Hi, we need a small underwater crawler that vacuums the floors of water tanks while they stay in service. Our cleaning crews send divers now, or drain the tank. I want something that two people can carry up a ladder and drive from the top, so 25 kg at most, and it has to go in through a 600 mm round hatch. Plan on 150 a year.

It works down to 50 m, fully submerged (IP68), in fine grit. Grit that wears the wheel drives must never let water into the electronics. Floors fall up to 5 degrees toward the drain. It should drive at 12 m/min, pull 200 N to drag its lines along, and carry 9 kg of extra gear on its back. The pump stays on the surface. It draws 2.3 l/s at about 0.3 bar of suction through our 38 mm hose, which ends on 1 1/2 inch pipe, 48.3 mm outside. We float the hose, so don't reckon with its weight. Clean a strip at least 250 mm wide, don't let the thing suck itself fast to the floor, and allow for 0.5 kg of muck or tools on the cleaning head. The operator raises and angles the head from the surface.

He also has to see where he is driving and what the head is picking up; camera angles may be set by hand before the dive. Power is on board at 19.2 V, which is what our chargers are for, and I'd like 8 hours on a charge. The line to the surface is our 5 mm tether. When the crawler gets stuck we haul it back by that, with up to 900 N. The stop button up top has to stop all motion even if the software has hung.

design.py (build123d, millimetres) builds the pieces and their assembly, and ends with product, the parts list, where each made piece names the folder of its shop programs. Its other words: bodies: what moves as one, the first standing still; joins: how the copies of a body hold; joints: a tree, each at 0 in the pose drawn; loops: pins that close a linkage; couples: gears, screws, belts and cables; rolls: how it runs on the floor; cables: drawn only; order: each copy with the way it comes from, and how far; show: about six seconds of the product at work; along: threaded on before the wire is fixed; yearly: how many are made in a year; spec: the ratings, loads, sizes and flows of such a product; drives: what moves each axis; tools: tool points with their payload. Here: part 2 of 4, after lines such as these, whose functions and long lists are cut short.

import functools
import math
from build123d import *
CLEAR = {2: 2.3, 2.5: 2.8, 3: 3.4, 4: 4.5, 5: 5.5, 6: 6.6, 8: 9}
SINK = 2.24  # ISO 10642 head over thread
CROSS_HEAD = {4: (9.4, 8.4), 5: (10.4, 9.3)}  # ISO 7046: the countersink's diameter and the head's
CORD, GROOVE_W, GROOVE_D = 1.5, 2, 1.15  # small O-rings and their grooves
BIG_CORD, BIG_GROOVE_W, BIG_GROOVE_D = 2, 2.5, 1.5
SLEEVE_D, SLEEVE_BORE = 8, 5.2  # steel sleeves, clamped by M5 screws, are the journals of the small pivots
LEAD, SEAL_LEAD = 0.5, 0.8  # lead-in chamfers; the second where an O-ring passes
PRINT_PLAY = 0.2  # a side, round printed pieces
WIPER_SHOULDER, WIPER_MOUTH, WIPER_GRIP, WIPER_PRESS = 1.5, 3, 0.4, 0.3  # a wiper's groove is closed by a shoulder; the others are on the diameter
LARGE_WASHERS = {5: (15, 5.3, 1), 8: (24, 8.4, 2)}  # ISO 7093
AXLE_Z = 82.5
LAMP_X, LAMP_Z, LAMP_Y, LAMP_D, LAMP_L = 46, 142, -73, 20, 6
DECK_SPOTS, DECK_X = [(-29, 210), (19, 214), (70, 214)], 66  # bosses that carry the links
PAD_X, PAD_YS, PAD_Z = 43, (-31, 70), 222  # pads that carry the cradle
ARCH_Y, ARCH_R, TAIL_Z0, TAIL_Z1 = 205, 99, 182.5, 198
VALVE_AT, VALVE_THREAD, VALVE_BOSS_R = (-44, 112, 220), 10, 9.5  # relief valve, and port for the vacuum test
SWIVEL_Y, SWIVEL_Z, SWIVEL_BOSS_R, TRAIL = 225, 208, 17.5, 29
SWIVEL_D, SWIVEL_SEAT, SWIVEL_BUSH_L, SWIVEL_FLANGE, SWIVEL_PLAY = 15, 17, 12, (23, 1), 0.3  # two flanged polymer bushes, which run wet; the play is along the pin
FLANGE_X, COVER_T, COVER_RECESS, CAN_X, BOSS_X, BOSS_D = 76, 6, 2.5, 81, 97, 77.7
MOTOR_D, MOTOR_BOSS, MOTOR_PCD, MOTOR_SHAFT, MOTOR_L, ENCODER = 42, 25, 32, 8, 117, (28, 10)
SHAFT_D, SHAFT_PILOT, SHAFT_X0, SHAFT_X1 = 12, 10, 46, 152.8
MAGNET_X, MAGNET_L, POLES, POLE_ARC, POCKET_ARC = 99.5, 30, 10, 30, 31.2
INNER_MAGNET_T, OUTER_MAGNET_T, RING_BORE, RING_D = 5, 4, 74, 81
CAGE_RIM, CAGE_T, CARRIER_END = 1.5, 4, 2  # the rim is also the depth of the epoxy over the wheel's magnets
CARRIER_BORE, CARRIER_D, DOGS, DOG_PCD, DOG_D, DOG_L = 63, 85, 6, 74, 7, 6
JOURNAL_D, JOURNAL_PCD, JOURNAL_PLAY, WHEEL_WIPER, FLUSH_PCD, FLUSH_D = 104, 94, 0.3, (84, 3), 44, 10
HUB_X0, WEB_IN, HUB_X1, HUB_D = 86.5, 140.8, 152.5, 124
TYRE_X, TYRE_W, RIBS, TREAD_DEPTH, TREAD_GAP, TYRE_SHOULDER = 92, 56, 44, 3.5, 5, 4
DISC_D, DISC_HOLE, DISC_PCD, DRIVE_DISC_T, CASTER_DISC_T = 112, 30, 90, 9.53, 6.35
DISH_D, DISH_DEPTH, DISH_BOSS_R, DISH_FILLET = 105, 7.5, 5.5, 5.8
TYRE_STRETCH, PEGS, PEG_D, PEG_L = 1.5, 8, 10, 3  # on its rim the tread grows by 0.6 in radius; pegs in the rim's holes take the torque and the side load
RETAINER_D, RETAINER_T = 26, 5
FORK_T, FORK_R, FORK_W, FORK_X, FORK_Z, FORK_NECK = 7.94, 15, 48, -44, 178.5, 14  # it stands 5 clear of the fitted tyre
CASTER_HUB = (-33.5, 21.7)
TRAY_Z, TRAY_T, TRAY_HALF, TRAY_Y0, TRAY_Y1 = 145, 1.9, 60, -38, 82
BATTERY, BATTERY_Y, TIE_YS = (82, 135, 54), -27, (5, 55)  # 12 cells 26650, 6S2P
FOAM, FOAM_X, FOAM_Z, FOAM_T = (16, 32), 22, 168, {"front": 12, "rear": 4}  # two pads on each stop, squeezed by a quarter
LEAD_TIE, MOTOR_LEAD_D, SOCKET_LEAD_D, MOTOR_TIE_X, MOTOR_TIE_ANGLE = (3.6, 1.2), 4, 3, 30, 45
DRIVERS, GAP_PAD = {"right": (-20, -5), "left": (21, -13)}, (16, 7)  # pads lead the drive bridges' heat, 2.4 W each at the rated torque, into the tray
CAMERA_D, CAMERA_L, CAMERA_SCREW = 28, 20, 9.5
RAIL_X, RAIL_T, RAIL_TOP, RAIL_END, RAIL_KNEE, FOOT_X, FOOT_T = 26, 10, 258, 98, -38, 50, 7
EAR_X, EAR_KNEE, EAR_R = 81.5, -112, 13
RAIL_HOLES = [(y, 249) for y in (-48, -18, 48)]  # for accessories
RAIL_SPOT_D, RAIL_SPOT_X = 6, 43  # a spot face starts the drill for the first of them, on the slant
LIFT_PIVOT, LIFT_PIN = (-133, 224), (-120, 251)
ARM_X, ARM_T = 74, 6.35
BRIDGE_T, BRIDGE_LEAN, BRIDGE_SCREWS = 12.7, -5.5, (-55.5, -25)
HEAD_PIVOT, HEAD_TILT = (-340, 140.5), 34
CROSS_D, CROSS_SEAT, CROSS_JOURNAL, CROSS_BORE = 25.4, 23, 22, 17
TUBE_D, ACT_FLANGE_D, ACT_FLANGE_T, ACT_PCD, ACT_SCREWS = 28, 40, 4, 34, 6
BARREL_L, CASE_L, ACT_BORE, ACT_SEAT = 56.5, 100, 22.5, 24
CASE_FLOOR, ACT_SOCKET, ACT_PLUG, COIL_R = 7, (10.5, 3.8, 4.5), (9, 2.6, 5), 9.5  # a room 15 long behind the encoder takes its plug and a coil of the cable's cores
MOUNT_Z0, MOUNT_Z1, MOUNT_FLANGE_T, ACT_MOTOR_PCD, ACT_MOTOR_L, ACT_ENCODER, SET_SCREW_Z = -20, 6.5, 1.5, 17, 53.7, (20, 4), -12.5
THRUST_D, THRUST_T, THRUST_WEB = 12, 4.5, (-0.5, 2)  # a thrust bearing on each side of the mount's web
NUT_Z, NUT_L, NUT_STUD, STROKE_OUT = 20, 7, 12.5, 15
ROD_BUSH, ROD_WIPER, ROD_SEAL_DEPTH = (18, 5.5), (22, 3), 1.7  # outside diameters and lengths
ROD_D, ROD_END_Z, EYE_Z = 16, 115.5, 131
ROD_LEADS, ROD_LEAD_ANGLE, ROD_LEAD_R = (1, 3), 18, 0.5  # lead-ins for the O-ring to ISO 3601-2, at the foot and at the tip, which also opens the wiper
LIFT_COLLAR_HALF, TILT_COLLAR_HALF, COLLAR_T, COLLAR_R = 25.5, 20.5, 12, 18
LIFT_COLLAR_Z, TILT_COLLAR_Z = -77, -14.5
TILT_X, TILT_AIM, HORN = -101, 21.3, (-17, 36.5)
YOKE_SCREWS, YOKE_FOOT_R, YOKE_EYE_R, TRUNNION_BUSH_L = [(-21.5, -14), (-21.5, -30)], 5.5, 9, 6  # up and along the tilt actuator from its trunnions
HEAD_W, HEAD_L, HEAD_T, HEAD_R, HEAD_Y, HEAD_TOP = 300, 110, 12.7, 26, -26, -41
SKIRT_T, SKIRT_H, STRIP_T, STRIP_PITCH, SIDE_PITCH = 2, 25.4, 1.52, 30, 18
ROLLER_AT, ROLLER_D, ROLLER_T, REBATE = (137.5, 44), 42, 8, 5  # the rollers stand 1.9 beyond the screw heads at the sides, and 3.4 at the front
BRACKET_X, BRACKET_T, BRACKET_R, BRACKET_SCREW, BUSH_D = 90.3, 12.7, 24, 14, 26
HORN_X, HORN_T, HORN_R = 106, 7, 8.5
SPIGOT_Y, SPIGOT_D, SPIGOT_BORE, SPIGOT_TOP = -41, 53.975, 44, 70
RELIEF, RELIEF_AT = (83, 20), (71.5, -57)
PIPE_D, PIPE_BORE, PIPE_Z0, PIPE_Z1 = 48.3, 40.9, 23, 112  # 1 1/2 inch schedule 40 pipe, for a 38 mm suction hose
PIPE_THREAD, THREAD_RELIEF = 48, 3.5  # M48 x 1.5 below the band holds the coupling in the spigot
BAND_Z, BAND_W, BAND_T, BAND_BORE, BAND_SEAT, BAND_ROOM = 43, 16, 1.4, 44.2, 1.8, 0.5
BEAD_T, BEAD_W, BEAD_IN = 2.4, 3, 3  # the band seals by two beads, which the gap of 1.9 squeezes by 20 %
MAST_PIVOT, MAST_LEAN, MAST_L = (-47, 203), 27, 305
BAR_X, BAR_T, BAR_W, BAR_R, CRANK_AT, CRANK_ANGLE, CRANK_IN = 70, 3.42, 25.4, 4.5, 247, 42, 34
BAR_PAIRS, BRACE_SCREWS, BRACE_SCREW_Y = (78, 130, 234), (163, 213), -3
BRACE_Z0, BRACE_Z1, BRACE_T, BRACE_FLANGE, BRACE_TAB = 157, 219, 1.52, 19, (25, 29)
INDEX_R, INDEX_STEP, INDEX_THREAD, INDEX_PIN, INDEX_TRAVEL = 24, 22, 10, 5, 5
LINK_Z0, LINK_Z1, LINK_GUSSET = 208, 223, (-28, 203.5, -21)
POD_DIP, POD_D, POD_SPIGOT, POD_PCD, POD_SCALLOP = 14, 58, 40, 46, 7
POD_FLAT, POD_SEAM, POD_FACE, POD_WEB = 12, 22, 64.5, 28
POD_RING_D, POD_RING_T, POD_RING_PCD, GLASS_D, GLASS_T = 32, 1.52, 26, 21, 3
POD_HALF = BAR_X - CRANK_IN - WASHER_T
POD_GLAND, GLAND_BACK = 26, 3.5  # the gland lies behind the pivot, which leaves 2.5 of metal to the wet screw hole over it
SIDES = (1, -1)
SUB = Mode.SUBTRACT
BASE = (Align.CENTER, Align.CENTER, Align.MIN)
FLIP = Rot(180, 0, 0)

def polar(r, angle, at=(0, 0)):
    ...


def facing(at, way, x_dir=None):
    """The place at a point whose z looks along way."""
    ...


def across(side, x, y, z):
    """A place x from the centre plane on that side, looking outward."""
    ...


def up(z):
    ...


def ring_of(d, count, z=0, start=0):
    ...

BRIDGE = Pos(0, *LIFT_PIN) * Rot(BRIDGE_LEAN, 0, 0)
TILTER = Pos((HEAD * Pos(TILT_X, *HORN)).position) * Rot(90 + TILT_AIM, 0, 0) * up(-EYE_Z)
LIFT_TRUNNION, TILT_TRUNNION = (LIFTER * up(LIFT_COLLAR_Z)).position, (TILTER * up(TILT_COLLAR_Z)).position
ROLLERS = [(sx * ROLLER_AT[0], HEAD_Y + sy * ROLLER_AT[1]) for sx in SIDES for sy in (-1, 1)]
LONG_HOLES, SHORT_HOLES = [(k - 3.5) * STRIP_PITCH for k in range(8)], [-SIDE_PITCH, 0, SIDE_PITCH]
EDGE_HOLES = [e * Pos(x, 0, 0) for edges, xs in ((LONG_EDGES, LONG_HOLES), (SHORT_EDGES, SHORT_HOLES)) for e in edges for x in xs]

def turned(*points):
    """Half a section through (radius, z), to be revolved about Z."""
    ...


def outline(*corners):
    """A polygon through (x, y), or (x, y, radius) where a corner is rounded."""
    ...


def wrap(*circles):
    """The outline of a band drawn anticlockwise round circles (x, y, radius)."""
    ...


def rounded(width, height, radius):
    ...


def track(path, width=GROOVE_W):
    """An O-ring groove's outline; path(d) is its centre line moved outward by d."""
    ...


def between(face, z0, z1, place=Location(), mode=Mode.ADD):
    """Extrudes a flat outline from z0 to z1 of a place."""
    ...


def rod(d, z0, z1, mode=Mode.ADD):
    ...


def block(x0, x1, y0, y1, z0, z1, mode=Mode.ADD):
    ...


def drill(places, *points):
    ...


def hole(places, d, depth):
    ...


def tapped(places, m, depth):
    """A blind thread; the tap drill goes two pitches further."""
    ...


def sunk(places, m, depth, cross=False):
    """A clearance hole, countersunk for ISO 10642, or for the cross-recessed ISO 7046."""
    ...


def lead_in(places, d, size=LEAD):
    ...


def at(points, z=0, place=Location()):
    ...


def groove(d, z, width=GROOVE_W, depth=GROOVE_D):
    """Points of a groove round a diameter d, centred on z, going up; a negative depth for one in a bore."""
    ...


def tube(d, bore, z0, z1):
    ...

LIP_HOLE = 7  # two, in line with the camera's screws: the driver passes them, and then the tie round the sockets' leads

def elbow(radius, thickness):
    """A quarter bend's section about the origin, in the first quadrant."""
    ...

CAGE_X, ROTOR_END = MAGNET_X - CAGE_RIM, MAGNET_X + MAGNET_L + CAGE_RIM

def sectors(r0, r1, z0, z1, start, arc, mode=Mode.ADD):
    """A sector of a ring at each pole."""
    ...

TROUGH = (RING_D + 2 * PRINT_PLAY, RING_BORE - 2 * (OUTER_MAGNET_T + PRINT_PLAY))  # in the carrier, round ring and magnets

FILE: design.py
CARRIER_L, JOURNAL_L = CAGE_RIM + MAGNET_L + CARRIER_END, CAGE_X - HUB_X0
JOURNAL_SCREWS = [p * FLIP for p in ring_of(JOURNAL_PCD, 4, 0, 45)]


def make_magnet_ring():
    """Back iron of the wheel's magnets."""
    r, bore = RING_D / 2, RING_BORE / 2
    with BuildPart() as ring:
        revolve(turned((bore + LEAD, 0), (r, 0), (r, MAGNET_L - LEAD), (r - LEAD, MAGNET_L), (bore, MAGNET_L), (bore, LEAD)), Axis.Z)
    return ring.part


def make_magnet_carrier():
    """Shuts ring and magnets off from the water, 1 clear of the can's sleeve; its ribs take the magnets' torque and its dogs give it to the hub."""
    (outer, inner), rib, floor = (d / 2 for d in TROUGH), RING_BORE / 2 - PRINT_PLAY, CARRIER_L - CARRIER_END
    with BuildPart() as carrier:
        revolve(turned((CARRIER_BORE / 2, 0), (inner, 0), (inner, floor), (outer, floor), (outer, 0), (CARRIER_D / 2, 0),
                       (CARRIER_D / 2, CARRIER_L - LEAD), (CARRIER_D / 2 - LEAD, CARRIER_L), (CARRIER_BORE / 2, CARRIER_L)), Axis.Z)
        sectors(inner - 0.5, rib, CAGE_RIM, floor + 1, POCKET_ARC / 2, 360 / POLES - POCKET_ARC)
        with Locations(ring_of(DOG_PCD, DOGS)):
            rod(DOG_D, CARRIER_L, CARRIER_L + DOG_L)
        chamfer(carrier.edges().group_by(Axis.Z)[-1], 1)
    return carrier.part


def make_journal_bush():
    """The wheel's inner bearing, renewed when it has worn by 0.5; it keeps the carrier in and holds the wiper."""
    r, bore, seat = JOURNAL_D / 2 - 0.05, (BOSS_D + JOURNAL_PLAY) / 2, (WHEEL_WIPER[0] - WIPER_PRESS) / 2
    mouth_r, back = (BOSS_D + WIPER_MOUTH) / 2, WIPER_SHOULDER + WHEEL_WIPER[1]
    with BuildPart() as bush:
        revolve(turned((mouth_r + LEAD, 0), (r, 0), (r, JOURNAL_L - LEAD), (r - LEAD, JOURNAL_L), (bore, JOURNAL_L), (bore, back + LEAD), (bore + LEAD, back),
                       (seat, back), (seat, WIPER_SHOULDER), (mouth_r, WIPER_SHOULDER), (mouth_r, LEAD)), Axis.Z)
        sunk(JOURNAL_SCREWS, 3, JOURNAL_L)
    return bush.part


def peg_places(d, z):
    """Round a diameter, looking outward."""
    return [Rot(0, 0, 360 * k / PEGS) * across(1, d / 2, 0, z) for k in range(PEGS)]


def make_drive_hub():
    """Its rim is drilled for the tyre's pegs, and a hose at the disc's hole rinses the gap round the can through its web."""
    rim, seat, web, end = TYRE_X - HUB_X0, TYRE_X + TYRE_W - HUB_X0, WEB_IN - HUB_X0, HUB_X1 - HUB_X0
    journal, bore, shoulder = JOURNAL_D / 2, CARRIER_D / 2 + PRINT_PLAY, JOURNAL_L + CARRIER_L + PRINT_PLAY
    with BuildPart() as hub:
        revolve(turned((journal + LEAD, 0), (HUB_D / 2 + 3, 0), (HUB_D / 2 + 4, 1), (HUB_D / 2 + 4, rim), (HUB_D / 2, rim), (HUB_D / 2, seat), (HUB_D / 2 - 3, end),
                       (SHAFT_D / 2 + 1, end), (SHAFT_D / 2 + 1, web), (CARRIER_BORE / 2, web), (CARRIER_BORE / 2, shoulder), (bore, shoulder),
                       (bore, JOURNAL_L + LEAD), (bore + LEAD, JOURNAL_L), (journal, JOURNAL_L), (journal, LEAD)), Axis.Z)
        tapped(ring_of(DISC_PCD, 4, end), 4, 12)
        tapped([up(JOURNAL_L) * p for p in JOURNAL_SCREWS], 3, 10)
        hole(ring_of(DOG_PCD, DOGS, end), DOG_D + 2 * PRINT_PLAY, end - shoulder)
        hole(ring_of(FLUSH_PCD, DOGS, end, 180 / DOGS), FLUSH_D, end - web)
        hole(peg_places(HUB_D, rim + TYRE_W / 2), PEG_D, PEG_L + 1)
    return hub.part


@functools.cache
def make_tyre():
    r, bore = AXLE_Z, (HUB_D - TYRE_STRETCH) / 2
    with BuildPart() as tyre:
        revolve(Plane.XZ * outline((bore, 0), (r - TREAD_DEPTH - 1, 0), (r, TYRE_SHOULDER), (r - 0.6, TYRE_W - 18, 12), (r - 11, TYRE_W - 1.5), (r - 14, TYRE_W - 1.5), (r - 14.5, TYRE_W), (bore, TYRE_W)), Axis.Z)
        floor = r - TREAD_DEPTH
        gap = Plane.XZ.offset(-TREAD_GAP / 2) * outline((floor, -1), (r + 2, -1), (r + 2, TYRE_W + 1), (floor - 8, TYRE_W + 1), (floor - 8, TYRE_W - 4), (floor - 0.6, TYRE_W - 20))
        add([Rot(0, 0, 360 * k / RIBS) * Solid.extrude(gap, (0, -TREAD_GAP, 0)) for k in range(RIBS)], mode=SUB)
        with Locations([p * up(1) * FLIP for p in peg_places(2 * bore, TYRE_W / 2)]):
            Cone(PEG_D / 2, PEG_D / 2 - 0.3, PEG_L + 1, align=BASE)
    return tyre.part


def wheel_disc(thickness):
    with BuildPart() as disc:
        rod(DISC_D, 0, thickness)
        rod(DISC_HOLE, 0, thickness, SUB)
        sunk(ring_of(DISC_PCD, 4, thickness), 4, thickness)
        hole(ring_of(DISC_PCD, 4, thickness, 45), 4, thickness)  # M4, for a further weight
    return disc.part


def dish():
    """The hollow in a drive disc's back, which leaves a boss at each hole."""
    with BuildSketch(mode=Mode.PRIVATE) as hollow:
        Circle(DISH_D / 2)
        add([Rot(0, 0, 45 * k) * wrap((DISC_PCD / 2, 0, DISH_BOSS_R), (DISC_D / 2, 0, DISH_BOSS_R)) for k in range(8)], mode=SUB)
        fillet([v for v in hollow.vertices() if abs(math.hypot(v.X, v.Y) - DISH_D / 2) < 0.01], DISH_FILLET)
    return hollow.face()


def make_drive_disc():
    with BuildPart() as disc:
        add(wheel_disc(DRIVE_DISC_T))
        between(dish(), 0, DISH_DEPTH, mode=SUB)
    return disc.part


def make_caster_disc():
    return wheel_disc(CASTER_DISC_T)


def make_retainer():
    with BuildPart() as retainer:
        rod(RETAINER_D, 0, RETAINER_T)
        chamfer(retainer.edges().group_by(Axis.Z)[-1], 1)
        sunk([up(RETAINER_T)], 6, RETAINER_T)
    return retainer.part


# ================================================================ caster
CASTER_BUSH = (-11.5, 19)  # faces of the hub's bore
FORK_BEND = (FORK_X + FORK_R, FORK_Z - FORK_T - FORK_R)  # centre of the bend


def make_caster_hub():
    """Solid metal, which keeps the tail down against the head; its rim is drilled for the tyre's pegs."""
    (x0, x1), (b0, b1), r, bore = CASTER_HUB, CASTER_BUSH, HUB_D / 2, SHAFT_D / 2 + 1
    with BuildPart() as hub:
        revolve(turned((RETAINER_D / 2 + 2, x0), (r + 3, x0), (r + 4, x0 + 1), (r + 4, -TYRE_W / 2), (r, -TYRE_W / 2), (r, TYRE_W / 2), (r - 1.5, TYRE_W / 2 + 1.5), (DISC_D / 2 + 1, TYRE_W / 2 + 1.5), (DISC_D / 2 + 1, x1),
                       (RETAINER_D / 2 + 1, x1), (RETAINER_D / 2 + 1, b1), (bore, b1), (bore, b0), (RETAINER_D / 2 + 1, b0), (RETAINER_D / 2 + 1, x0 + 1)), Axis.Z)
        tapped(ring_of(DISC_PCD, 4, x1), 4, 12)
        hole(peg_places(HUB_D, 0), PEG_D, PEG_L + 1)
    return hub.part


def fork_top():
    with BuildSketch() as top:
        Circle(FORK_W / 2)
        Rectangle(-FORK_BEND[0], FORK_W, align=(Align.MAX, Align.CENTER))
    return top.face()


def fork_leg():
    """The leg seen from the side: x is the trail, y the height."""
    with BuildSketch() as leg:
        add(wrap((TRAIL, AXLE_Z, 20), (0, FORK_BEND[1] - FORK_NECK, FORK_W / 2)))
        with Locations((0, FORK_BEND[1])):
            Rectangle(FORK_W, 2 * FORK_NECK)
            Rectangle(200, 100, align=(Align.CENTER, Align.MIN), mode=SUB)
    return leg.face()


def make_caster_fork():
    with BuildPart() as fork:
        between(fork_top(), FORK_Z - FORK_T, FORK_Z)
        between(Pos(*FORK_BEND) * Rot(0, 0, 90) * elbow(FORK_R, FORK_T), -FORK_W / 2, FORK_W / 2, Location(Plane.XZ))
        between(fork_leg(), FORK_X - FORK_T, FORK_X, across(1, 0, 0, 0))
        sunk([up(FORK_Z - FORK_T) * FLIP, across(-1, FORK_T - FORK_X, TRAIL, AXLE_Z)], 8, FORK_T)
    return fork.part


PIN_L, AXLE_L = SWIVEL_Z + SWIVEL_FLANGE[1] + SWIVEL_PLAY - FORK_Z, CASTER_BUSH[1] + 1.3 - FORK_X
FORK_TAP, SWIVEL_TAP = 14, 16


def stub(collar_d, collar_l, d, length, play, end_tap):
    """A journal on a collar, tapped for the fork's screw and, at its end, for the screw that keeps it in."""
    with BuildPart() as pin:
        r = (d - play) / 2
        revolve(turned((0, 0), (collar_d / 2 - LEAD, 0), (collar_d / 2, LEAD), (collar_d / 2, collar_l), (r, collar_l), (r, length - LEAD), (r - LEAD, length), (0, length)), Axis.Z)
        tapped([FLIP], 8, FORK_TAP)
        tapped([up(length)], *end_tap)
    return pin.part


def make_swivel_pin():
    return stub(25, TAIL_Z0 - SWIVEL_FLANGE[1] - FORK_Z, SWIVEL_D, PIN_L, 0.04, (8, SWIVEL_TAP))


def make_caster_axle():
    return stub(25, CASTER_BUSH[0] - 1.3 - FORK_X, SHAFT_D, AXLE_L, 0.04, (6, 12.5))


# ================================================================ lift arch
def make_left_rail():
    (py, pz), x1, ear = LIFT_PIVOT, RAIL_X + RAIL_T, EAR_X + RAIL_T
    slant = (EAR_KNEE - RAIL_KNEE) / (EAR_X - RAIL_X)
    with BuildSketch() as side:
        add(outline((RAIL_END, PAD_Z), (RAIL_END, RAIL_TOP), (-100, RAIL_TOP, 12), (-100, pz + EAR_R, 8.5), (py, pz + EAR_R), polar(EAR_R, -60, LIFT_PIVOT), (py + 22.5, PAD_Z, 8.5)))
        with Locations(LIFT_PIVOT):
            Circle(EAR_R)
    with BuildPart() as rail:
        between(outline((RAIL_X, RAIL_END), (RAIL_X, RAIL_KNEE, 20), (EAR_X, EAR_KNEE, 10), (EAR_X, py - 20), (ear, py - 20), (ear, EAR_KNEE + 3, 20), (x1, RAIL_KNEE + 3, 10), (x1, RAIL_END)), 200, RAIL_TOP)
        with Locations([(PAD_X, y, 0) for y in PAD_YS]):
            rod(17, PAD_Z + FOOT_T, RAIL_TOP, SUB)  # way for the screws
        on_slant = lambda x: (x, RAIL_KNEE + 3 + slant * (x - x1))
        between(outline((x1 - 3, RAIL_END), (x1 - 3, RAIL_KNEE), on_slant(FOOT_X + 10), (*on_slant(FOOT_X), 10), (FOOT_X, RAIL_END, 5)), PAD_Z, PAD_Z + FOOT_T)
        between(side.face(), 0, 100, across(1, 0, 0, 0), Mode.INTERSECT)
        hole([Pos(PAD_X, y, PAD_Z + FOOT_T) for y in PAD_YS], CLEAR[5], FOOT_T)
        hole([across(1, x1, LIFT_TRUNNION.Y, LIFT_TRUNNION.Z)], SLEEVE_D + 0.1, RAIL_T)
        hole([across(1, FOOT_X + RAIL_T, *spot) for spot in RAIL_HOLES], 4, FOOT_X + RAIL_T)
        with Locations(across(1, RAIL_SPOT_X, *RAIL_HOLES[0])):
            rod(RAIL_SPOT_D, 0, RAIL_T, SUB)
        sunk([across(1, ear, py, pz)], 5, RAIL_T, cross=True)
    return rail.part


def make_right_rail():
    with BuildPart() as rail:
        add(mirror(make_left_rail(), Plane.YZ, mode=Mode.PRIVATE))
    return rail.part


ARM_BRIDGE = [tuple((BRIDGE * Pos(0, y, 0)).position)[1:] for y in BRIDGE_SCREWS]
ARM_TRUNNION, ARM_SPARE = (TILT_TRUNNION.Y, TILT_TRUNNION.Z), (-260, 190)
ARM_YOKE = [tuple((TILTER * Pos(0, y, TILT_COLLAR_Z + z)).position)[1:] for y, z in YOKE_SCREWS]


def arm_flat():
    """A lift arm seen from the left: x runs aft, y up."""
    (py, pz), lobe = LIFT_PIVOT, (-123, 251)
    with BuildSketch() as flat:
        add(outline((-343, 155.5), (-331, 124.5), (-161, 217, 10), polar(EAR_R, -102, LIFT_PIVOT), (py + 6, pz + 6), (py + 6, 241), (lobe[0], 245), polar(11, 87, lobe), (-182, 265, 2)))
        for centre, r in ((HEAD_PIVOT, 22), (LIFT_PIVOT, EAR_R), (lobe, 11)):
            with Locations(centre):
                Circle(r)
    return flat.face()


def lift_arm(side):
    """z = 0 is the arm's right face."""
    with BuildPart() as arm:
        between(arm_flat(), 0, ARM_T)
        for spot, d in ((HEAD_PIVOT, CROSS_SEAT), (LIFT_PIVOT, SLEEVE_D + 2), (ARM_TRUNNION, SLEEVE_D + (0.1 if side > 0 else 2)), (ARM_SPARE, 5), (LIFT_PIN, 5)):
            hole(at([spot], ARM_T), d, ARM_T)
        sunk(at(ARM_BRIDGE, ARM_T) if side > 0 else [p * FLIP for p in at(ARM_BRIDGE)], 4, ARM_T, cross=True)
        if side < 0:
            sunk(at(ARM_YOKE, ARM_T), 4, ARM_T)
    return arm.part


def make_left_arm():
    return lift_arm(1)


def make_right_arm():
    return lift_arm(-1)


YOKE_W = 2 * (-TILT_X - ARM_X - ARM_T)


def make_tilt_yoke():
    """Carries the tilt actuator's outer trunnion, so that it hangs between two bushes; z runs outward from the right arm."""
    feet = [(z, y, YOKE_FOOT_R) for y, z in YOKE_SCREWS]
    with BuildPart() as yoke:
        between(wrap(*feet), 0, YOKE_W)
        between(wrap((0, 0, YOKE_EYE_R), *feet[::-1]), YOKE_W, YOKE_W + ARM_T)
        hole([up(YOKE_W + ARM_T)], SLEEVE_D + 2, ARM_T)
        tapped([Pos(x, y, 0) * FLIP for x, y, _ in feet], 4, 15)
    return yoke.part


FORK_HALF, EYE_W = 14, 8


def make_bridge():
    """Ties the arms; the lift actuator pushes its fork."""
    front, back, slot = BRIDGE_SCREWS[0] - 7, BRIDGE_SCREWS[1] + 7, EYE_W / 2 + 0.05
    with BuildPart() as bridge:
        between(outline((ARM_X, front), (ARM_X, back), (FORK_HALF, back, 7), (FORK_HALF, 7, 2), (-FORK_HALF, 7, 2), (-FORK_HALF, back, 7), (-ARM_X, back), (-ARM_X, front)), -BRIDGE_T / 2, BRIDGE_T / 2)
        between(wrap((0, -10, slot), (0, 20, slot)), -BRIDGE_T, BRIDGE_T, mode=SUB)
        hole([across(1, FORK_HALF, 0, 0)], 5.1, 2 * FORK_HALF)
        tapped([across(s, ARM_X, y, 0) for s in SIDES for y in BRIDGE_SCREWS], 4, 11)
    return bridge.part


def make_cross_tube():
    seat, journal, end = CROSS_SEAT / 2 + 0.035, CROSS_JOURNAL / 2 - 0.125, BRACKET_X + BRACKET_T
    half = [(CROSS_D / 2, ARM_X), (seat, ARM_X), (seat, ARM_X + ARM_T - LEAD), (journal, ARM_X + ARM_T), (journal, end - LEAD), (journal - LEAD, end), (CROSS_BORE / 2, end)]
    with BuildPart() as cross:
        revolve(turned(*half, *[(r, -z) for r, z in reversed(half)]), Axis.Z)
    return cross.part


# ================================================================ actuators
WIPER_Z, ENCODER_Z = BARREL_L - WIPER_SHOULDER, MOUNT_Z0 - ACT_MOTOR_L - ACT_ENCODER[1]
NUT_STOP, ROD_SEAL_Z, MOUNT_SEALS = NUT_Z + NUT_L + STROKE_OUT, WIPER_Z - ROD_WIPER[1] - 1 - BIG_GROOVE_W / 2, (-3.5, 4.2)
FLANGE_SCREWS = ring_of(ACT_PCD, ACT_SCREWS, ACT_FLANGE_T, 30)


def make_actuator_barrel():
    """The rod runs in a bush, behind an O-ring and a wiper in a closed groove, and doesn't touch the metal."""
    way, bush, mouth_d, z0, z1 = ROD_D + 0.3, ROD_BUSH[0] / 2, ROD_D + WIPER_MOUTH, MOUNT_FLANGE_T, MOUNT_Z1 + 0.5
    wiper, back = (ROD_WIPER[0] - WIPER_PRESS) / 2, WIPER_Z - ROD_WIPER[1]
    with BuildPart() as barrel:
        revolve(turned((ACT_SEAT / 2 + LEAD, z0), (ACT_FLANGE_D / 2, z0), (ACT_FLANGE_D / 2, ACT_FLANGE_T - LEAD), (ACT_FLANGE_D / 2 - LEAD, ACT_FLANGE_T), (TUBE_D / 2, ACT_FLANGE_T),
                       (TUBE_D / 2, BARREL_L - 2), (TUBE_D / 2 - 2, BARREL_L), (mouth_d / 2 + LEAD, BARREL_L), (mouth_d / 2, BARREL_L - LEAD), (mouth_d / 2, WIPER_Z), (wiper, WIPER_Z), (wiper, back), (way / 2, back),
                       *groove(way, ROD_SEAL_Z, BIG_GROOVE_W, (way - ROD_D) / 2 - ROD_SEAL_DEPTH)[::-1], (way / 2, NUT_STOP + ROD_BUSH[1]), (bush, NUT_STOP + ROD_BUSH[1]), (bush, NUT_STOP + LEAD), (bush + LEAD, NUT_STOP),
                       (ACT_BORE / 2, NUT_STOP), (ACT_BORE / 2, z1), (ACT_SEAT / 2, z1), (ACT_SEAT / 2, z0 + LEAD)), Axis.Z)
        hole(FLANGE_SCREWS, CLEAR[2.5], ACT_FLANGE_T)
    return barrel.part


def make_actuator_case():
    z0 = MOUNT_Z0 - 0.5
    with BuildPart() as case:
        revolve(turned((6, -CASE_L), (TUBE_D / 2 - 2.5, -CASE_L), (TUBE_D / 2, 2.5 - CASE_L), (TUBE_D / 2, -ACT_FLANGE_T), (ACT_FLANGE_D / 2 - LEAD, -ACT_FLANGE_T), (ACT_FLANGE_D / 2, LEAD - ACT_FLANGE_T),
                       (ACT_FLANGE_D / 2, 0), (ACT_SEAT / 2 + LEAD, 0), (ACT_SEAT / 2, -LEAD), (ACT_SEAT / 2, z0), (ACT_BORE / 2, z0), (ACT_BORE / 2, CASE_FLOOR - CASE_L), (6, CASE_FLOOR - CASE_L)), Axis.Z)
        hole(FLANGE_SCREWS, 2.5, 2 * ACT_FLANGE_T)
    return case.part


def make_motor_mount():
    """Carries the gearmotor and the thrust bearings; its flange, bolted between case and barrel, takes their torque and thrust."""
    d, seat, (w0, w1) = ACT_SEAT - 0.06, THRUST_D / 2 + 0.05, THRUST_WEB
    rear, front = (groove(d, z, depth=GROOVE_D - 0.03) for z in MOUNT_SEALS)
    with BuildPart() as mount:
        revolve(turned((seat, MOUNT_Z0), (d / 2 - 0.2, MOUNT_Z0), (d / 2, MOUNT_Z0 + LEAD), *rear, (d / 2, 0), (ACT_FLANGE_D / 2, 0), (ACT_FLANGE_D / 2, MOUNT_FLANGE_T), (d / 2, MOUNT_FLANGE_T), *front,
                       (d / 2, MOUNT_Z1 - LEAD), (d / 2 - 0.2, MOUNT_Z1), (seat, MOUNT_Z1), (seat, w1), (CLEAR[6] / 2, w1), (CLEAR[6] / 2, w0), (seat, w0)), Axis.Z)
        hole(ring_of(ACT_MOTOR_PCD, 4, MOUNT_Z1, 45), 2.7, MOUNT_Z1 - MOUNT_Z0)
        hole(FLANGE_SCREWS, CLEAR[2.5], ACT_FLANGE_T)
        hole([facing((d / 2, 0, SET_SCREW_Z), (1, 0, 0))], 4, d / 2)  # way to the set screw
    return mount.part


SCREW_Z0, SCREW_COLLAR, SCREW_Z1 = MOUNT_Z0 + 3, THRUST_WEB[0] - THRUST_T, NUT_STOP + 3


def make_lead_screw():  # M6, packed with MoS2 grease: at a friction of 0.12, 400 N take 0.22 of the motor's 0.25 N m
    with BuildPart() as screw:
        revolve(turned((0, SCREW_Z0), (4.5, SCREW_Z0), (5, SCREW_Z0 + LEAD), (5, SCREW_COLLAR), (3, SCREW_COLLAR), (3, SCREW_Z1 - 0.7), (2.3, SCREW_Z1), (0, SCREW_Z1)), Axis.Z)
        drill([up(SCREW_Z0) * FLIP], (0, 0), (2.01, 0), (2.01, -9.5), (1.9, -9.5), (1.9, -10.2), (0, -10.9))
        hole([facing((5, 0, SET_SCREW_Z), (1, 0, 0))], 3, 5)
    return screw.part


def make_lead_nut():
    r, end = ACT_BORE / 2 - 0.08, NUT_L + NUT_STUD
    with BuildPart() as nut:
        revolve(turned((3, 0), (r - LEAD, 0), (r, LEAD), (r, NUT_L - LEAD), (r - LEAD, NUT_L), (4, NUT_L), (4, NUT_L + 2.5), (5, NUT_L + 2.5), (5, end - 1), (4, end), (3, end)), Axis.Z)
    return nut.part


ROD_L = ROD_END_Z - NUT_Z - NUT_L


def make_actuator_rod():
    r, (foot, tip), slope = (ROD_D - 0.02) / 2, ROD_LEADS, math.tan(math.radians(ROD_LEAD_ANGLE))
    corners = [(r - foot * slope, 0), (r, foot), (r, ROD_L - tip), (r - tip * slope, ROD_L)]
    with BuildPart() as ram:
        revolve(Plane.XZ * outline((0, 0), *[(*corner, ROD_LEAD_R) for corner in corners], (0, ROD_L)), Axis.Z)
        tapped([FLIP], 10, NUT_STUD + 2.5)
        drill([FLIP], (0, 0), (4.25, 0), (4.25, -30), (0, -31.5))  # room for the lead screw
        tapped([up(ROD_L)], 5, 19)
    return ram.part


CLAMP_Y, CLAMP_HALF, SLIT = -22.5, 7, 1.6


def collar_flat(half):
    with BuildSketch() as flat:
        Circle(COLLAR_R)
        Rectangle(2 * half, COLLAR_T)
        Rectangle(2 * CLAMP_HALF, 4.5 - CLAMP_Y, align=(Align.CENTER, Align.MAX))
        fillet([v for v in flat.vertices() if abs(math.hypot(v.X, v.Y) - COLLAR_R) < 0.01], 3)
        Circle(TUBE_D / 2, mode=SUB)
    return flat.face()


def trunnion_collar(half):
    with BuildPart() as collar:
        between(collar_flat(half), -COLLAR_T / 2, COLLAR_T / 2)
        block(-SLIT / 2, SLIT / 2, -30, 0, -COLLAR_T, COLLAR_T, SUB)
        hole([across(1, half, 0, 0)], 5, 2 * half)
        hole([across(1, CLAMP_HALF, CLAMP_Y, 0)], CLEAR[4], CLAMP_HALF)
        hole([across(-1, CLAMP_HALF, CLAMP_Y, 0)], 4, CLAMP_HALF)
    return collar.part


def make_lift_collar():
    return trunnion_collar(LIFT_COLLAR_HALF)


def make_tilt_collar():
    return trunnion_collar(TILT_COLLAR_HALF)


# ================================================================ vacuum head
BRACKET_SPOTS = [(s * (BRACKET_X + BRACKET_T / 2), y) for s in SIDES for y in (-BRACKET_SCREW, BRACKET_SCREW)]
SOCKET_DEPTH, BRACKET_RECESS, SKIRT_GAP, SLIT_H = 6, 2.5, 0.5, 11

NOTCH_X, NOTCH_Y, NOTCH_H = 117, 25.5, REBATE + 0.5  # where the skirt ducks under the rollers
SLIT_XS = [k * STRIP_PITCH for k in (-3, -2, -1, 1, 2, 3)]


def head_outline(grow=0):
    return Pos(0, HEAD_Y) * rounded(HEAD_W + 2 * grow, HEAD_L + 2 * grow, HEAD_R + grow)


def relief_slots():
    (length, width), (x, y) = RELIEF, RELIEF_AT
    return [wrap((s * x - (length - width) / 2, y, width / 2), (s * x + (length - width) / 2, y, width / 2)) for s in SIDES]


def make_head_plate():
    with BuildPart() as plate:
        between(head_outline(), HEAD_TOP - HEAD_T, HEAD_TOP)
        hole(at(ROLLERS, HEAD_TOP), ROLLER_D + 2, REBATE)
        hole(at(ROLLERS, HEAD_TOP), 5, HEAD_T)  # M5; the screws end inside the plate
        hole(at([(0, SPIGOT_Y)], HEAD_TOP), SPIGOT_D + 0.1, SOCKET_DEPTH)
        hole(at([(0, SPIGOT_Y)], HEAD_TOP), SPIGOT_BORE, HEAD_T)
        for slot in relief_slots():
            between(slot, HEAD_TOP - HEAD_T, HEAD_TOP, mode=SUB)
        for d, depth in ((CLEAR[4], HEAD_T), (8.5, BRACKET_RECESS)):
            hole([p * FLIP for p in at(BRACKET_SPOTS, HEAD_TOP - HEAD_T)], d, depth)
        tapped(EDGE_HOLES, 4, 10)
    return plate.part


def make_skirt():
    low = HEAD_TOP - SKIRT_H
    with BuildPart() as skirt:
        between(head_outline(SKIRT_T), low, HEAD_TOP)
        between(head_outline(), low, HEAD_TOP, mode=SUB)
        for sx in SIDES:
            for sy in SIDES:
                block(sx * NOTCH_X, sx * HEAD_W, HEAD_Y + sy * NOTCH_Y, HEAD_Y + sy * HEAD_L, HEAD_TOP - NOTCH_H, HEAD_TOP, SUB)
        block(-SKIRT_GAP / 2, SKIRT_GAP / 2, HEAD_Y, HEAD_L, low, HEAD_TOP, SUB)  # its ends meet at the back
        for x in SLIT_XS:
            block(x - 1, x + 1, HEAD_Y, HEAD_L, low, low + SLIT_H, SUB)
        hole([p * up(SKIRT_T) for p in EDGE_HOLES], CLEAR[4], SKIRT_T)
    return skirt.part


def strip(holes):
    with BuildPart() as part:
        between(rounded(2 * holes[-1] + 18, HEAD_T, 2), 0, STRIP_T)
        hole(at([(x, 0) for x in holes], STRIP_T), CLEAR[4], STRIP_T)
    return part.part


def make_long_strip():
    return strip(LONG_HOLES)


def make_short_strip():
    return strip(SHORT_HOLES)


def make_roller():
    with BuildPart() as roller:
        rod(ROLLER_D, 0, ROLLER_T)
        fillet(roller.edges().filter_by(GeomType.CIRCLE), 3.5)
        rod(SLEEVE_D + 0.2, 0, ROLLER_T, SUB)
    return roller.part


def bracket(thickness, corner=BRACKET_R - 2):
    """z runs outward from the bracket's inner face."""
    with BuildPart() as part:
        between(outline((BRACKET_R, HEAD_TOP), (BRACKET_R, BRACKET_R, BRACKET_R - 2), (-BRACKET_R, BRACKET_R, corner), (-BRACKET_R, HEAD_TOP)), 0, thickness)
        rod(BUSH_D, 0, thickness, SUB)
        hole(ring_of(37, 4, thickness), 4, thickness)
        tapped([facing((s * BRACKET_SCREW, HEAD_TOP, BRACKET_T / 2), (0, -1, 0)) for s in SIDES], 4, 11.5)
    return part.part


def make_head_bracket():
    return bracket(BRACKET_T, 4)


def make_horn_bracket():
    """The right bracket, with the horn that the tilt actuator pushes."""
    z0, z1, eye = HORN_X - BRACKET_X, HORN_X + HORN_T - BRACKET_X, (-HORN[0], HORN[1])
    with BuildPart() as part:
        add(bracket(z1))
        between(wrap((*eye, HORN_R), (2, 2, BRACKET_R - 2)), z0, z1)
        rod(BUSH_D, 0, z1, SUB)
        hole(ring_of(37, 4, z1), 4, z1)
        hole(at([eye], z1), SLEEVE_D + 0.02, HORN_T)
    return part.part


def make_head_bush():
    """Its flange, between arm and bracket, keeps it in."""
    flange, r = ARM_X + ARM_T + 0.3 - BRACKET_X, BUSH_D / 2 + 0.04
    with BuildPart() as bush:
        revolve(turned((CROSS_JOURNAL / 2 + LEAD, flange), (21.5, flange), (22, flange + LEAD), (22, 0), (r, 0), (r, BRACKET_T - LEAD), (r - LEAD, BRACKET_T), (CROSS_JOURNAL / 2, BRACKET_T), (CROSS_JOURNAL / 2, flange + LEAD)), Axis.Z)
    return bush.part


SPIGOT_Z0, SEAL_BORE, THREAD_L = HEAD_TOP - SOCKET_DEPTH, PIPE_D + 0.2, BAND_Z - BAND_ROOM - PIPE_Z0
SPIGOT_THREAD = (PIPE_Z0 + THREAD_RELIEF - SPIGOT_Z0, PIPE_Z0 + THREAD_L - 1 - SPIGOT_Z0)


def make_spigot(thread_d=PIPE_THREAD):
    r, step, top, (z0, z1) = SEAL_BORE / 2, PIPE_Z0 - SPIGOT_Z0, SPIGOT_TOP - SPIGOT_Z0, SPIGOT_THREAD
    with BuildPart() as spigot:
        revolve(turned((SPIGOT_BORE / 2, 0), (SPIGOT_D / 2 - LEAD, 0), (SPIGOT_D / 2, LEAD), (SPIGOT_D / 2, top - LEAD), (SPIGOT_D / 2 - LEAD, top), (r + SEAL_LEAD, top), (r, top - 2.5),
                       (r, z1), (thread_d / 2, z1 - r + thread_d / 2), (thread_d / 2, z0), (r, z0), (r, step), (SPIGOT_BORE / 2, step)), Axis.Z)
    return spigot.part


def make_hose_coupling():
    length = PIPE_Z1 - PIPE_Z0
    with BuildPart() as pipe:
        revolve(turned((PIPE_BORE / 2, 0), (PIPE_THREAD / 2 - 1, 0), (PIPE_THREAD / 2, 1), (PIPE_THREAD / 2, THREAD_L), *groove(PIPE_D, BAND_Z + BAND_W / 2 - PIPE_Z0, BAND_W + 2 * BAND_ROOM, BAND_SEAT)[1:],
                       (PIPE_D / 2, length - LEAD), (PIPE_D / 2 - LEAD, length), (PIPE_BORE / 2, length)), Axis.Z)
    return pipe.part


def make_coupling_seal():
    r = BAND_BORE / 2
    with BuildPart() as band:
        with BuildSketch(Plane.XZ):
            with Locations((r, 0)):
                Rectangle(BAND_T, BAND_W, align=Align.MIN)
            for z in (BEAD_IN, BAND_W - BEAD_IN):
                with BuildLine():
                    bead = ThreePointArc((r + BAND_T, z - BEAD_W / 2), (r + BEAD_T, z), (r + BAND_T, z + BEAD_W / 2))
                    Line(bead @ 1, bead @ 0)
                make_face()
        revolve(axis=Axis.Z)
    return band.part


# ================================================================ mast
INDEX_HOLES = [polar(INDEX_R, 90 - MAST_LEAN + k * INDEX_STEP, MAST_PIVOT) for k in range(-1, 5)]  # the two foremost serve when the cradle is off
CRANK_TOP = CRANK_AT + CRANK_IN / math.tan(math.radians(CRANK_ANGLE))
BAR_HOLES = ([(y, z, 3.5) for z in BAR_PAIRS for y in (-3.5, 3.5)] + [(BRACE_SCREW_Y, z, CLEAR[4]) for z in BRACE_SCREWS] + [(7.5, z, 3.5) for z in BRACE_SCREWS] + [(0, 0, 8.3), (0, MAST_L, 8.3)])


def mast_bar(side):
    shift, x0, x1 = BAR_T * math.tan(math.radians(CRANK_ANGLE / 2)), BAR_X, BAR_X - CRANK_IN
    edge = [(x0, -BAR_W), (x0 + BAR_T, -BAR_W), (x0 + BAR_T, CRANK_AT + shift, BAR_R + BAR_T), (x1 + BAR_T, CRANK_TOP + shift, BAR_R),
            (x1 + BAR_T, MAST_L + BAR_W), (x1, MAST_L + BAR_W), (x1, CRANK_TOP, BAR_R + BAR_T), (x0, CRANK_AT, BAR_R)]
    with BuildPart() as bar:
        between(outline(*[(side * c[0], *c[1:]) for c in edge]), -BAR_W, BAR_W, Location(Plane.XZ))
        between(wrap((0, 0, BAR_W / 2), (0, MAST_L, BAR_W / 2)), -100, 100, across(1, 0, 0, 0), Mode.INTERSECT)
        for y, z, d in BAR_HOLES:
            hole([across(side, 100, y, z)], d, 100)
        if side > 0:
            hole([across(1, 100, 0, INDEX_R)], INDEX_THREAD, 100)  # M10 x 1 for the index pin
    return bar.part


def make_left_bar():
    return mast_bar(1)


def make_right_bar():
    return mast_bar(-1)


BRACE_R, BRACE_DROP = 1.6, 2


def make_brace():
    y0, y1, r, t = -BAR_W / 2, BRACE_FLANGE - BAR_W / 2, BRACE_R, BRACE_T
    tab_z = BRACE_Z0 - BRACE_DROP
    with BuildPart() as brace:
        between(outline((BAR_X, y1), (BAR_X - t, y1), (BAR_X - t, y0 + t, r), (t - BAR_X, y0 + t, r), (t - BAR_X, y1), (-BAR_X, y1), (-BAR_X, y0, r + t), (BAR_X, y0, r + t)), BRACE_Z0, BRACE_Z1)
        between(outline((y0, BRACE_Z0), (y0, tab_z - r - t, r + t), (y0 + BRACE_TAB[1], tab_z - r - t), (y0 + BRACE_TAB[1], tab_z - r), (y0 + t, tab_z - r, r), (y0 + t, BRACE_Z0)),
                -BRACE_TAB[0] / 2, BRACE_TAB[0] / 2, across(1, 0, 0, 0))
        hole([Pos(0, y0 + BRACE_TAB[1] / 2, tab_z)], 5, 2 * (r + t))
        hole([across(1, BAR_X, BRACE_SCREW_Y, z) for z in BRACE_SCREWS], CLEAR[4], 2 * BAR_X)
    return brace.part


def link_flat():
    """The link on the deck with the mast's quadrant: x runs aft, y up."""
    (heel, low, toe), end = LINK_GUSSET, DECK_SPOTS[2][0] + 7
    with BuildSketch() as flat:
        with Locations(MAST_PIVOT):
            Circle(INDEX_R + 5.5)
        with Locations((0, LINK_Z0)):
            Rectangle(300, 100, align=(Align.CENTER, Align.MAX), mode=SUB)
        add(outline((MAST_PIVOT[0], low), (heel, low, 2), (toe, LINK_Z0, 2), (end, LINK_Z0, 2), (end, LINK_Z1, 2), (MAST_PIVOT[0], LINK_Z1)))
        with Locations(MAST_PIVOT):
            Circle(12.6, mode=SUB)
    return flat.face()


def make_index_link():
    with BuildPart() as link:
        between(link_flat(), 0, BAR_T)
        hole(at(INDEX_HOLES, BAR_T), INDEX_PIN + 0.1, BAR_T)
        sunk(at(DECK_SPOTS[:1], BAR_T), 4, BAR_T)  # behind the bar
        hole(at(DECK_SPOTS[1:], BAR_T), CLEAR[4], BAR_T)
    return link.part


# ================================================================ camera pod: z looks forward from its pivot
POD_SEAT, POD_SCREW_Z, POD_ROOM, GLASS_SEAL = 6, 38, 23, 18
POD_SEALS = (POD_FLAT - POD_SEAT / 2, POD_SEAM + POD_SEAT / 2)
GLAND_AT = facing((0, -POD_GLAND, -GLAND_BACK), (0, -1, 0))


def pod_barrel_blank():
    with BuildSketch(Plane.XZ) as half:
        with BuildLine():
            ThreePointArc((-POD_HALF, 14), (0, POD_D / 2 + 1), (POD_HALF, 14))
            Polyline((POD_HALF, 14), (POD_HALF, 0), (-POD_HALF, 0), (-POD_HALF, 14))
        make_face()
    with BuildPart() as barrel:
        revolve(half.sketch, Axis.X)
        tapped([across(s, POD_HALF, 0, 0) for s in SIDES], 8, 11)
    return barrel.part


def make_pod_barrel():
    with BuildPart() as barrel:
        add(pod_barrel_blank())
        block(-50, 50, -50, 50, POD_FLAT, 50, SUB)
        block(-50, 50, -50, -POD_GLAND, -50, 50, SUB)
        hole([up(POD_FLAT)], POD_SPIGOT, POD_SEAT + 0.5)
        lead_in([up(POD_FLAT)], POD_SPIGOT, SEAL_LEAD)
        hole([up(POD_FLAT)], 30, POD_ROOM)  # room for the lead
        hole([GLAND_AT], 12, POD_GLAND)
        tapped(ring_of(POD_PCD, 4, POD_FLAT), 3, 5.5)
    return barrel.part


def make_pod_collar():
    d = POD_SPIGOT - 0.06
    with BuildPart() as collar:
        revolve(turned((15, POD_FLAT - POD_SEAT), (d / 2 - 0.3, POD_FLAT - POD_SEAT), (d / 2, POD_FLAT - POD_SEAT + 0.8), *groove(d, POD_SEALS[0], depth=GROOVE_D - 0.03), (d / 2, POD_FLAT),
                       (POD_D / 2 - LEAD, POD_FLAT), (POD_D / 2, POD_FLAT + LEAD), (POD_D / 2, POD_SEAM - 0.3), (POD_D / 2 - 0.3, POD_SEAM), (d / 2, POD_SEAM), *groove(d, POD_SEALS[1], depth=GROOVE_D - 0.03),
                       (d / 2, POD_WEB - 0.8), (d / 2 - 0.3, POD_WEB), (5, POD_WEB), (5, POD_WEB - 3), (15, POD_WEB - 3)), Axis.Z)
        hole(ring_of(POD_PCD, 4, POD_SEAM), CLEAR[3], POD_SEAM - POD_FLAT)
        hole(ring_of(2 * CAMERA_SCREW, 2, POD_WEB), CLEAR[3], 3)
    return collar.part


def pod_nose_blank():
    r = POD_SPIGOT / 2
    with BuildPart() as nose:
        revolve(Plane.XZ * outline((r + LEAD, POD_SEAM), (POD_D / 2 - 0.3, POD_SEAM), (POD_D / 2, POD_SEAM + 0.3), (POD_D / 2 - 1, 44, 15), (POD_RING_D / 2 + 1, POD_FACE), (GLASS_D / 2 + 0.1, POD_FACE),
                                   (GLASS_D / 2 + 0.1, POD_FACE - GLASS_T), (7, POD_FACE - GLASS_T), (7, 52), (r - 4, 52), (r - 4, POD_WEB + 1), (r, POD_WEB + 1), (r, POD_SEAM + LEAD)), Axis.Z)
    return nose.part


def pod_scallops():
    """The recesses of the pod's screws, open to the outside."""
    return [Rot(0, 0, 90 * k) * wrap((POD_PCD / 2, 0, POD_SCALLOP / 2), (POD_D / 2 + POD_SCALLOP, 0, POD_SCALLOP / 2)) for k in range(4)]


def make_pod_nose():
    with BuildPart() as nose:
        add(pod_nose_blank())
        for scallop in pod_scallops():
            between(scallop, POD_SCREW_Z, POD_FACE, mode=SUB)
        hole(ring_of(POD_PCD, 4, POD_SCREW_Z), CLEAR[3], POD_SCREW_Z - POD_SEAM)
        between(track(lambda d: Face(Wire.make_circle(GLASS_SEAL / 2 + d))), POD_FACE - GLASS_T - GROOVE_D, POD_FACE - GLASS_T, mode=SUB)
        tapped(ring_of(POD_RING_PCD, 4, POD_FACE), 2, 5.5)
    return nose.part


def make_pod_ring():
    with BuildPart() as ring:
        rod(POD_RING_D, 0, POD_RING_T)
        rod(GLASS_D - 1.5, 0, POD_RING_T, SUB)
        with Locations(ring_of(POD_RING_PCD - 2, 4)):  # lobes under the screws
            rod(7, 0, POD_RING_T)
        hole(ring_of(POD_RING_PCD, 4, POD_RING_T), CLEAR[2], POD_RING_T)
    return ring.part


# ================================================================ bought parts, modelled simply
HEADS = {  # standard: thread: head diameter and height
    "ISO4762": {2.5: (4.5, 2.5), 3: (5.5, 3), 4: (7, 4), 5: (8.5, 5)},
    "ISO7380": {3: (5.7, 1.65), 4: (7.6, 2.2), 5: (9.5, 2.75)},
    "ISO7045": {2: (4, 1.6), 2.5: (5, 2.1), 3: (5.6, 2.4), 4: (8, 3.1), 5: (9.5, 3.7)},
}
HEX_HEAD = {8: (13, 5.3)}
KEY = {2: 1.3, 2.5: 1.5, 3: 2, 4: 2.5, 5: 3, 6: 4, 8: 5}


def hexagon(flats, z0, z1, mode=Mode.ADD):
    between(outline(*[polar(flats / math.sqrt(3), 60 * k) for k in range(6)]), z0, z1, mode=mode)


@functools.cache
def make_screw(name):
    """A standard screw by its name, such as ISO4762 M4x12."""
    kind, size = name.split()
    m, length = map(float, size[1:].split("x"))
    r, top = m / 2, 0
    shank = [(0, -length), (0.78 * r, -length), (r, 0.12 * m - length)]
    if kind == "ISO10642":
        head = [(r, r - SINK * r), (SINK * r, 0), (0, 0)]
    elif kind == "ISO7046":
        cone, rim = (d / 2 for d in CROSS_HEAD[m])
        head = [(r, r - cone), (rim, rim - cone), (rim, 0), (0, 0)]
    elif kind in HEADS:
        d, top = HEADS[kind][m]
        crown = {"ISO4762": [(0.5, 0.9), (0.45, 1)], "ISO7380": [(0.5, 0.15), (0.45, 0.42), (0.2, 1)], "ISO7045": [(0.5, 0.45), (0.42, 0.8), (0.28, 1)]}[kind]
        head = [(r, 0), (d / 2, 0), *[(a * d, b * top) for a, b in crown], (0, top)]
    else:
        head = [(r, 0), (0, 0)]
    with BuildPart() as screw:
        revolve(turned(*shank, *head), Axis.Z)
        if kind == "ISO4017":
            hexagon(HEX_HEAD[m][0], 0, HEX_HEAD[m][1])
        elif kind in ("ISO7045", "ISO7046"):
            for a, b in ((0.5, 0.1), (0.1, 0.5)):
                block(-a * m, a * m, -b * m, b * m, top * 0.4 if top else -0.35 * m, top, SUB)
        else:
            hexagon(KEY[m] * (0.8 if kind == "ISO4026" else 1), top - 0.4 * m, top, SUB)
    return screw.part


@functools.cache
def make_nut(m, flats, height, nylon=0):
    with BuildPart() as nut:
        hexagon(flats, 0, height)
        if nylon:
            revolve(turned((0, height), (0.47 * flats, height), (0.4 * flats, height + nylon), (0, height + nylon)), Axis.Z)
        rod(m, 0, height + nylon, SUB)
    return nut.part


def make_dowel(d, length):
    with BuildPart() as dowel:
        rod(d, 0, length)
        chamfer(dowel.edges().filter_by(GeomType.CIRCLE), d / 10)
    return dowel.part


def make_o_ring(bore, cord=CORD):
    with BuildPart() as ring:
        Torus((bore + cord) / 2, cord / 2)
    return ring.part


def make_laid_ring(face, cord=CORD):
    """An O-ring laid along a groove that isn't round."""
    path = face.outer_wire()
    with BuildPart() as ring:
        sweep(Plane(path @ 0, z_dir=path % 0) * Face(Wire.make_circle(cord / 2)), path)
    return ring.part


def make_bush(bore, d, length, flange):
    """Flanged polymer bush; the flange, 1 thick, lies on z = 0."""
    with BuildPart() as bush:
        r = bore / 2 + 0.025  # E10 once pressed in
        revolve(turned((r, 1 - length), (d / 2 - 0.3, 1 - length), (d / 2, 1.5 - length), (d / 2, 0), (flange / 2, 0), (flange / 2, 1), (r, 1)), Axis.Z)
    return bush.part


def make_plain_bush(bore, d, length):
    return tube(d, bore + 0.05, 0, length)  # E10 once pressed in


def make_wiper(shaft, d, width):
    """Its back lies in the groove, below z = 0, and its lip reaches out through the shoulder."""
    r, tip = shaft / 2 + 0.3, (shaft - WIPER_GRIP) / 2
    with BuildPart() as wiper:
        revolve(turned((r, -width), (d / 2, -width), (d / 2, 0), (r + 1, 0), (tip + 0.5, WIPER_SHOULDER), (tip, WIPER_SHOULDER), (r, 0)), Axis.Z)
    return wiper.part


def make_large_washer(m):
    d, bore, thickness = LARGE_WASHERS[m]
    return tube(d, bore, 0, thickness)


def make_circlip(seat):
    """DIN 471, 1 thick, by its groove's diameter."""
    with BuildPart() as clip:
        with BuildSketch():
            with Locations((0, 0.36)):
                Circle(seat / 2 + 1.44)
            with Locations((0, -0.3 * seat)):
                Rectangle(10, seat, align=(Align.CENTER, Align.MAX))
            Circle(seat / 2 + 3.3, mode=Mode.INTERSECT)
            Circle(seat / 2, mode=SUB)
            Rectangle(3.3, seat + 4, align=(Align.CENTER, Align.MAX), mode=SUB)
        extrude(amount=1)
    return clip.part


def make_sleeve(length):
    return tube(SLEEVE_D, SLEEVE_BORE, 0, length)


def make_gap_pad():
    with BuildPart() as pad:
        between(rounded(GAP_PAD[0], GAP_PAD[0], 1), -GAP_PAD[1], 0)
    return pad.part


def make_gearmotor(d, length, boss, pcd, m, depth, shaft, encoder):
    """The fixed part of a planetary gearmotor; its face lies on z = 0."""
    with BuildPart() as motor:
        rod(d, -length, 0)
        chamfer(motor.edges().filter_by(GeomType.CIRCLE), 0.4)
        revolve(turned(*groove(d, -0.42 * length, 0.6, 0.4)), Axis.Z, mode=SUB)  # joint of gearbox and motor
        rod(boss[0], 0, boss[1])
        rod(encoder[0], -length - encoder[1], -length)
        hole(ring_of(pcd, 4, 0, 45), m, depth)
        hole([up(boss[1])], shaft + 0.1, boss[1] + 6)
    return motor.part


PLUG_DEPTH, PLUG_GRIP = 3.5, 0.04  # the socket holds its plug by friction


def make_actuator_motor():
    """With the socket on its encoder."""
    back = ENCODER_Z - MOUNT_Z0
    with BuildPart() as motor:
        add(make_gearmotor(22, ACT_MOTOR_L, (12, 2), ACT_MOTOR_PCD, 2.5, 4, 4, ACT_ENCODER))
        with Locations(up(back) * FLIP):
            Box(*ACT_SOCKET, align=BASE)
        with Locations(up(back - ACT_SOCKET[2])):
            Box(ACT_PLUG[0], ACT_PLUG[1] - PLUG_GRIP, PLUG_DEPTH, align=BASE, mode=SUB)
    return motor.part


def make_motor_plug():
    with BuildPart() as plug:
        Box(*ACT_PLUG, align=BASE)
    return plug.part


def make_motor_shaft(d, length, flat, cut):
    with BuildPart() as shaft:
        rod(d, -6, length)
        chamfer(shaft.edges().group_by(Axis.Z)[-1], 0.3)
        block(flat - d / 2, d, -d, d, length - cut, length, SUB)
    return shaft.part


def make_magnet(r0, r1):
    with BuildPart() as magnet:
        revolve(Rot(0, 0, -POLE_ARC / 2) * turned((r0, 0), (r1, 0), (r1, MAGNET_L), (r0, MAGNET_L)), Axis.Z, POLE_ARC)
    return magnet.part


def make_rod_end():
    """M5 male rod end; the ball's bore runs along x and the stud points to -z."""
    with BuildPart() as body:
        Cylinder(9, 6, rotation=(0, 90, 0))
        fillet(body.edges().filter_by(GeomType.CIRCLE), 0.9)
        revolve(turned((0, -7.3), (2.9, -7.3), (2.8, -9.8), (2.5, -13), (2.5, -32.2), (1.9, -33), (0, -33)), Axis.Z)
        Sphere(5.59, mode=SUB)
    return body.part


def make_rod_end_ball():
    with BuildPart() as ball:
        Sphere(5.555)
        Box(EYE_W, 12, 12, mode=Mode.INTERSECT)
        Cylinder(2.5, 12, rotation=(0, 90, 0), mode=SUB)
    return ball.part


def make_socket():
    with BuildPart() as socket:
        hexagon(19, 0, 5)
        revolve(turned((0, -11), (7.2, -11), (8, -10), (8, 0), (7, 0), (7, 16), (4.5, 16), (4.5, 8), (0, 8)), Axis.Z)
    return socket.part


def make_plug_ring():
    with BuildPart() as ring:
        revolve(turned((7, 7), (9, 7), (9, 11), (10, 12), (10, 22), (9, 23), (8.5, 23), (8.5, 30), (6, 30), (6, 16), (7, 16)), Axis.Z)
        with Locations(ring_of(21.2, 12)):  # flutes for the fingers
            rod(2.4, 11, 23, SUB)
    return ring.part


def make_plug_boot():
    with BuildPart() as boot:
        revolve(turned((0, 8), (4.4, 8), (4.4, 16), (5.9, 16), (5.9, 30), (8, 30), (8.5, 35), (8.5, 46), (6, 53), (5, 64), (0, 64)), Axis.Z)
    return boot.part


def make_socket_cap():
    with BuildPart() as cap:
        revolve(turned((7, 7), (9.5, 7), (9.5, 10), (12.5, 11), (12.5, 20), (11.5, 21), (0, 21), (0, 16), (7, 16)), Axis.Z)
    return cap.part


def make_relief_valve():
    with BuildPart() as valve:
        hexagon(16, 0, 4)
        revolve(turned((0, -9), (VALVE_THREAD / 2 - 0.7, -9), (VALVE_THREAD / 2, -8.2), (VALVE_THREAD / 2, 0), (7, 0), (7, 8), (6, 9), (0, 9)), Axis.Z)
    return valve.part


def make_penetrator():
    with BuildPart() as gland:
        revolve(turned((3.2, -7), (5.3, -7), (6, -6.2), (6, 0), (9.5, 0), (9.5, 9), (8.5, 13), (5.8, 16), (5, 32), (3.2, 32)), Axis.Z)
    return gland.part


def make_lamp():
    with BuildPart() as lamp:
        revolve(turned((0, -LAMP_L - GROOVE_D), (7.8, -LAMP_L - GROOVE_D), (7.8, -LAMP_L), (LAMP_D / 2, -LAMP_L), (LAMP_D / 2, 0), (7.5, 0), (3, -3), (0, -2)), Axis.Z)
    return lamp.part


def make_camera():
    with BuildPart() as camera:
        rod(CAMERA_D, 0, CAMERA_L)
        chamfer(camera.edges().group_by(Axis.Z)[-1], 2)
        rod(13, CAMERA_L, CAMERA_L + 11.5)
        hole([p * FLIP for p in ring_of(2 * CAMERA_SCREW, 2)], 3, 6)
    return camera.part


def make_battery():
    with BuildPart() as pack:
        between(Pos(0, BATTERY[2] / 2) * rounded(BATTERY[0], BATTERY[2], 8), -BATTERY[1], 0, Location(Plane.XZ))
    return pack.part


def make_battery_tie():
    x, z0, z1 = BATTERY[0] / 2, -TRAY_T, BATTERY[2]
    loop = lambda d: outline((x + d, z0 - d, 0.2 + d), (x + d, z1 + d, 8 + d), (-x - d, z1 + d, 8 + d), (-x - d, z0 - d, 0.2 + d))
    with BuildPart() as tie:
        between(loop(1.3), -2.4, 2.4, Location(Plane.XZ))
        between(loop(0), -2.4, 2.4, Location(Plane.XZ), SUB)
        block(x + 1, x + 5.6, -4, 4, 26, 34)
    return tie.part


def make_foam_pad(thickness):
    with BuildPart() as pad:
        between(rounded(*FOAM, 1), 0, thickness)
    return pad.part


def make_motor_tie():
    """Round a drive motor and the lead that lies on it at +x."""
    (width, t), r = LEAD_TIE, MOTOR_D / 2
    loop = lambda d: wrap((0, 0, r + d), (r + MOTOR_LEAD_D / 2, 0, MOTOR_LEAD_D / 2 + d))
    with BuildPart() as tie:
        between(loop(t), -width / 2, width / 2)
        with Locations(Rot(0, 0, -MOTOR_TIE_ANGLE) * Pos(r + 2.5, 0)):
            Box(4.4, 5.5, 6)
        between(loop(0), -width / 2, width / 2, mode=SUB)
    return tie.part


def make_harness_tie():
    """Through the lip's holes, and round two rows of leads behind it; the lip's front lies on y = 0."""
    (width, t), x, y = LEAD_TIE, CAMERA_SCREW - math.sqrt(LIP_HOLE**2 - LEAD_TIE[0] ** 2) / 2, TRAY_T + 2 * SOCKET_LEAD_D
    loop = lambda d: outline((x + d, -d, 0.1 + d), (x + d, y + d, 1.5 + d), (-x - d, y + d, 1.5 + d), (-x - d, -d, 0.1 + d))
    with BuildPart() as tie:
        between(loop(t), -width / 2, width / 2)
        between(loop(0), -width / 2, width / 2, mode=SUB)
        block(-2.8, 2.8, y + 0.3, y + 4.7, -3, 3)
    return tie.part
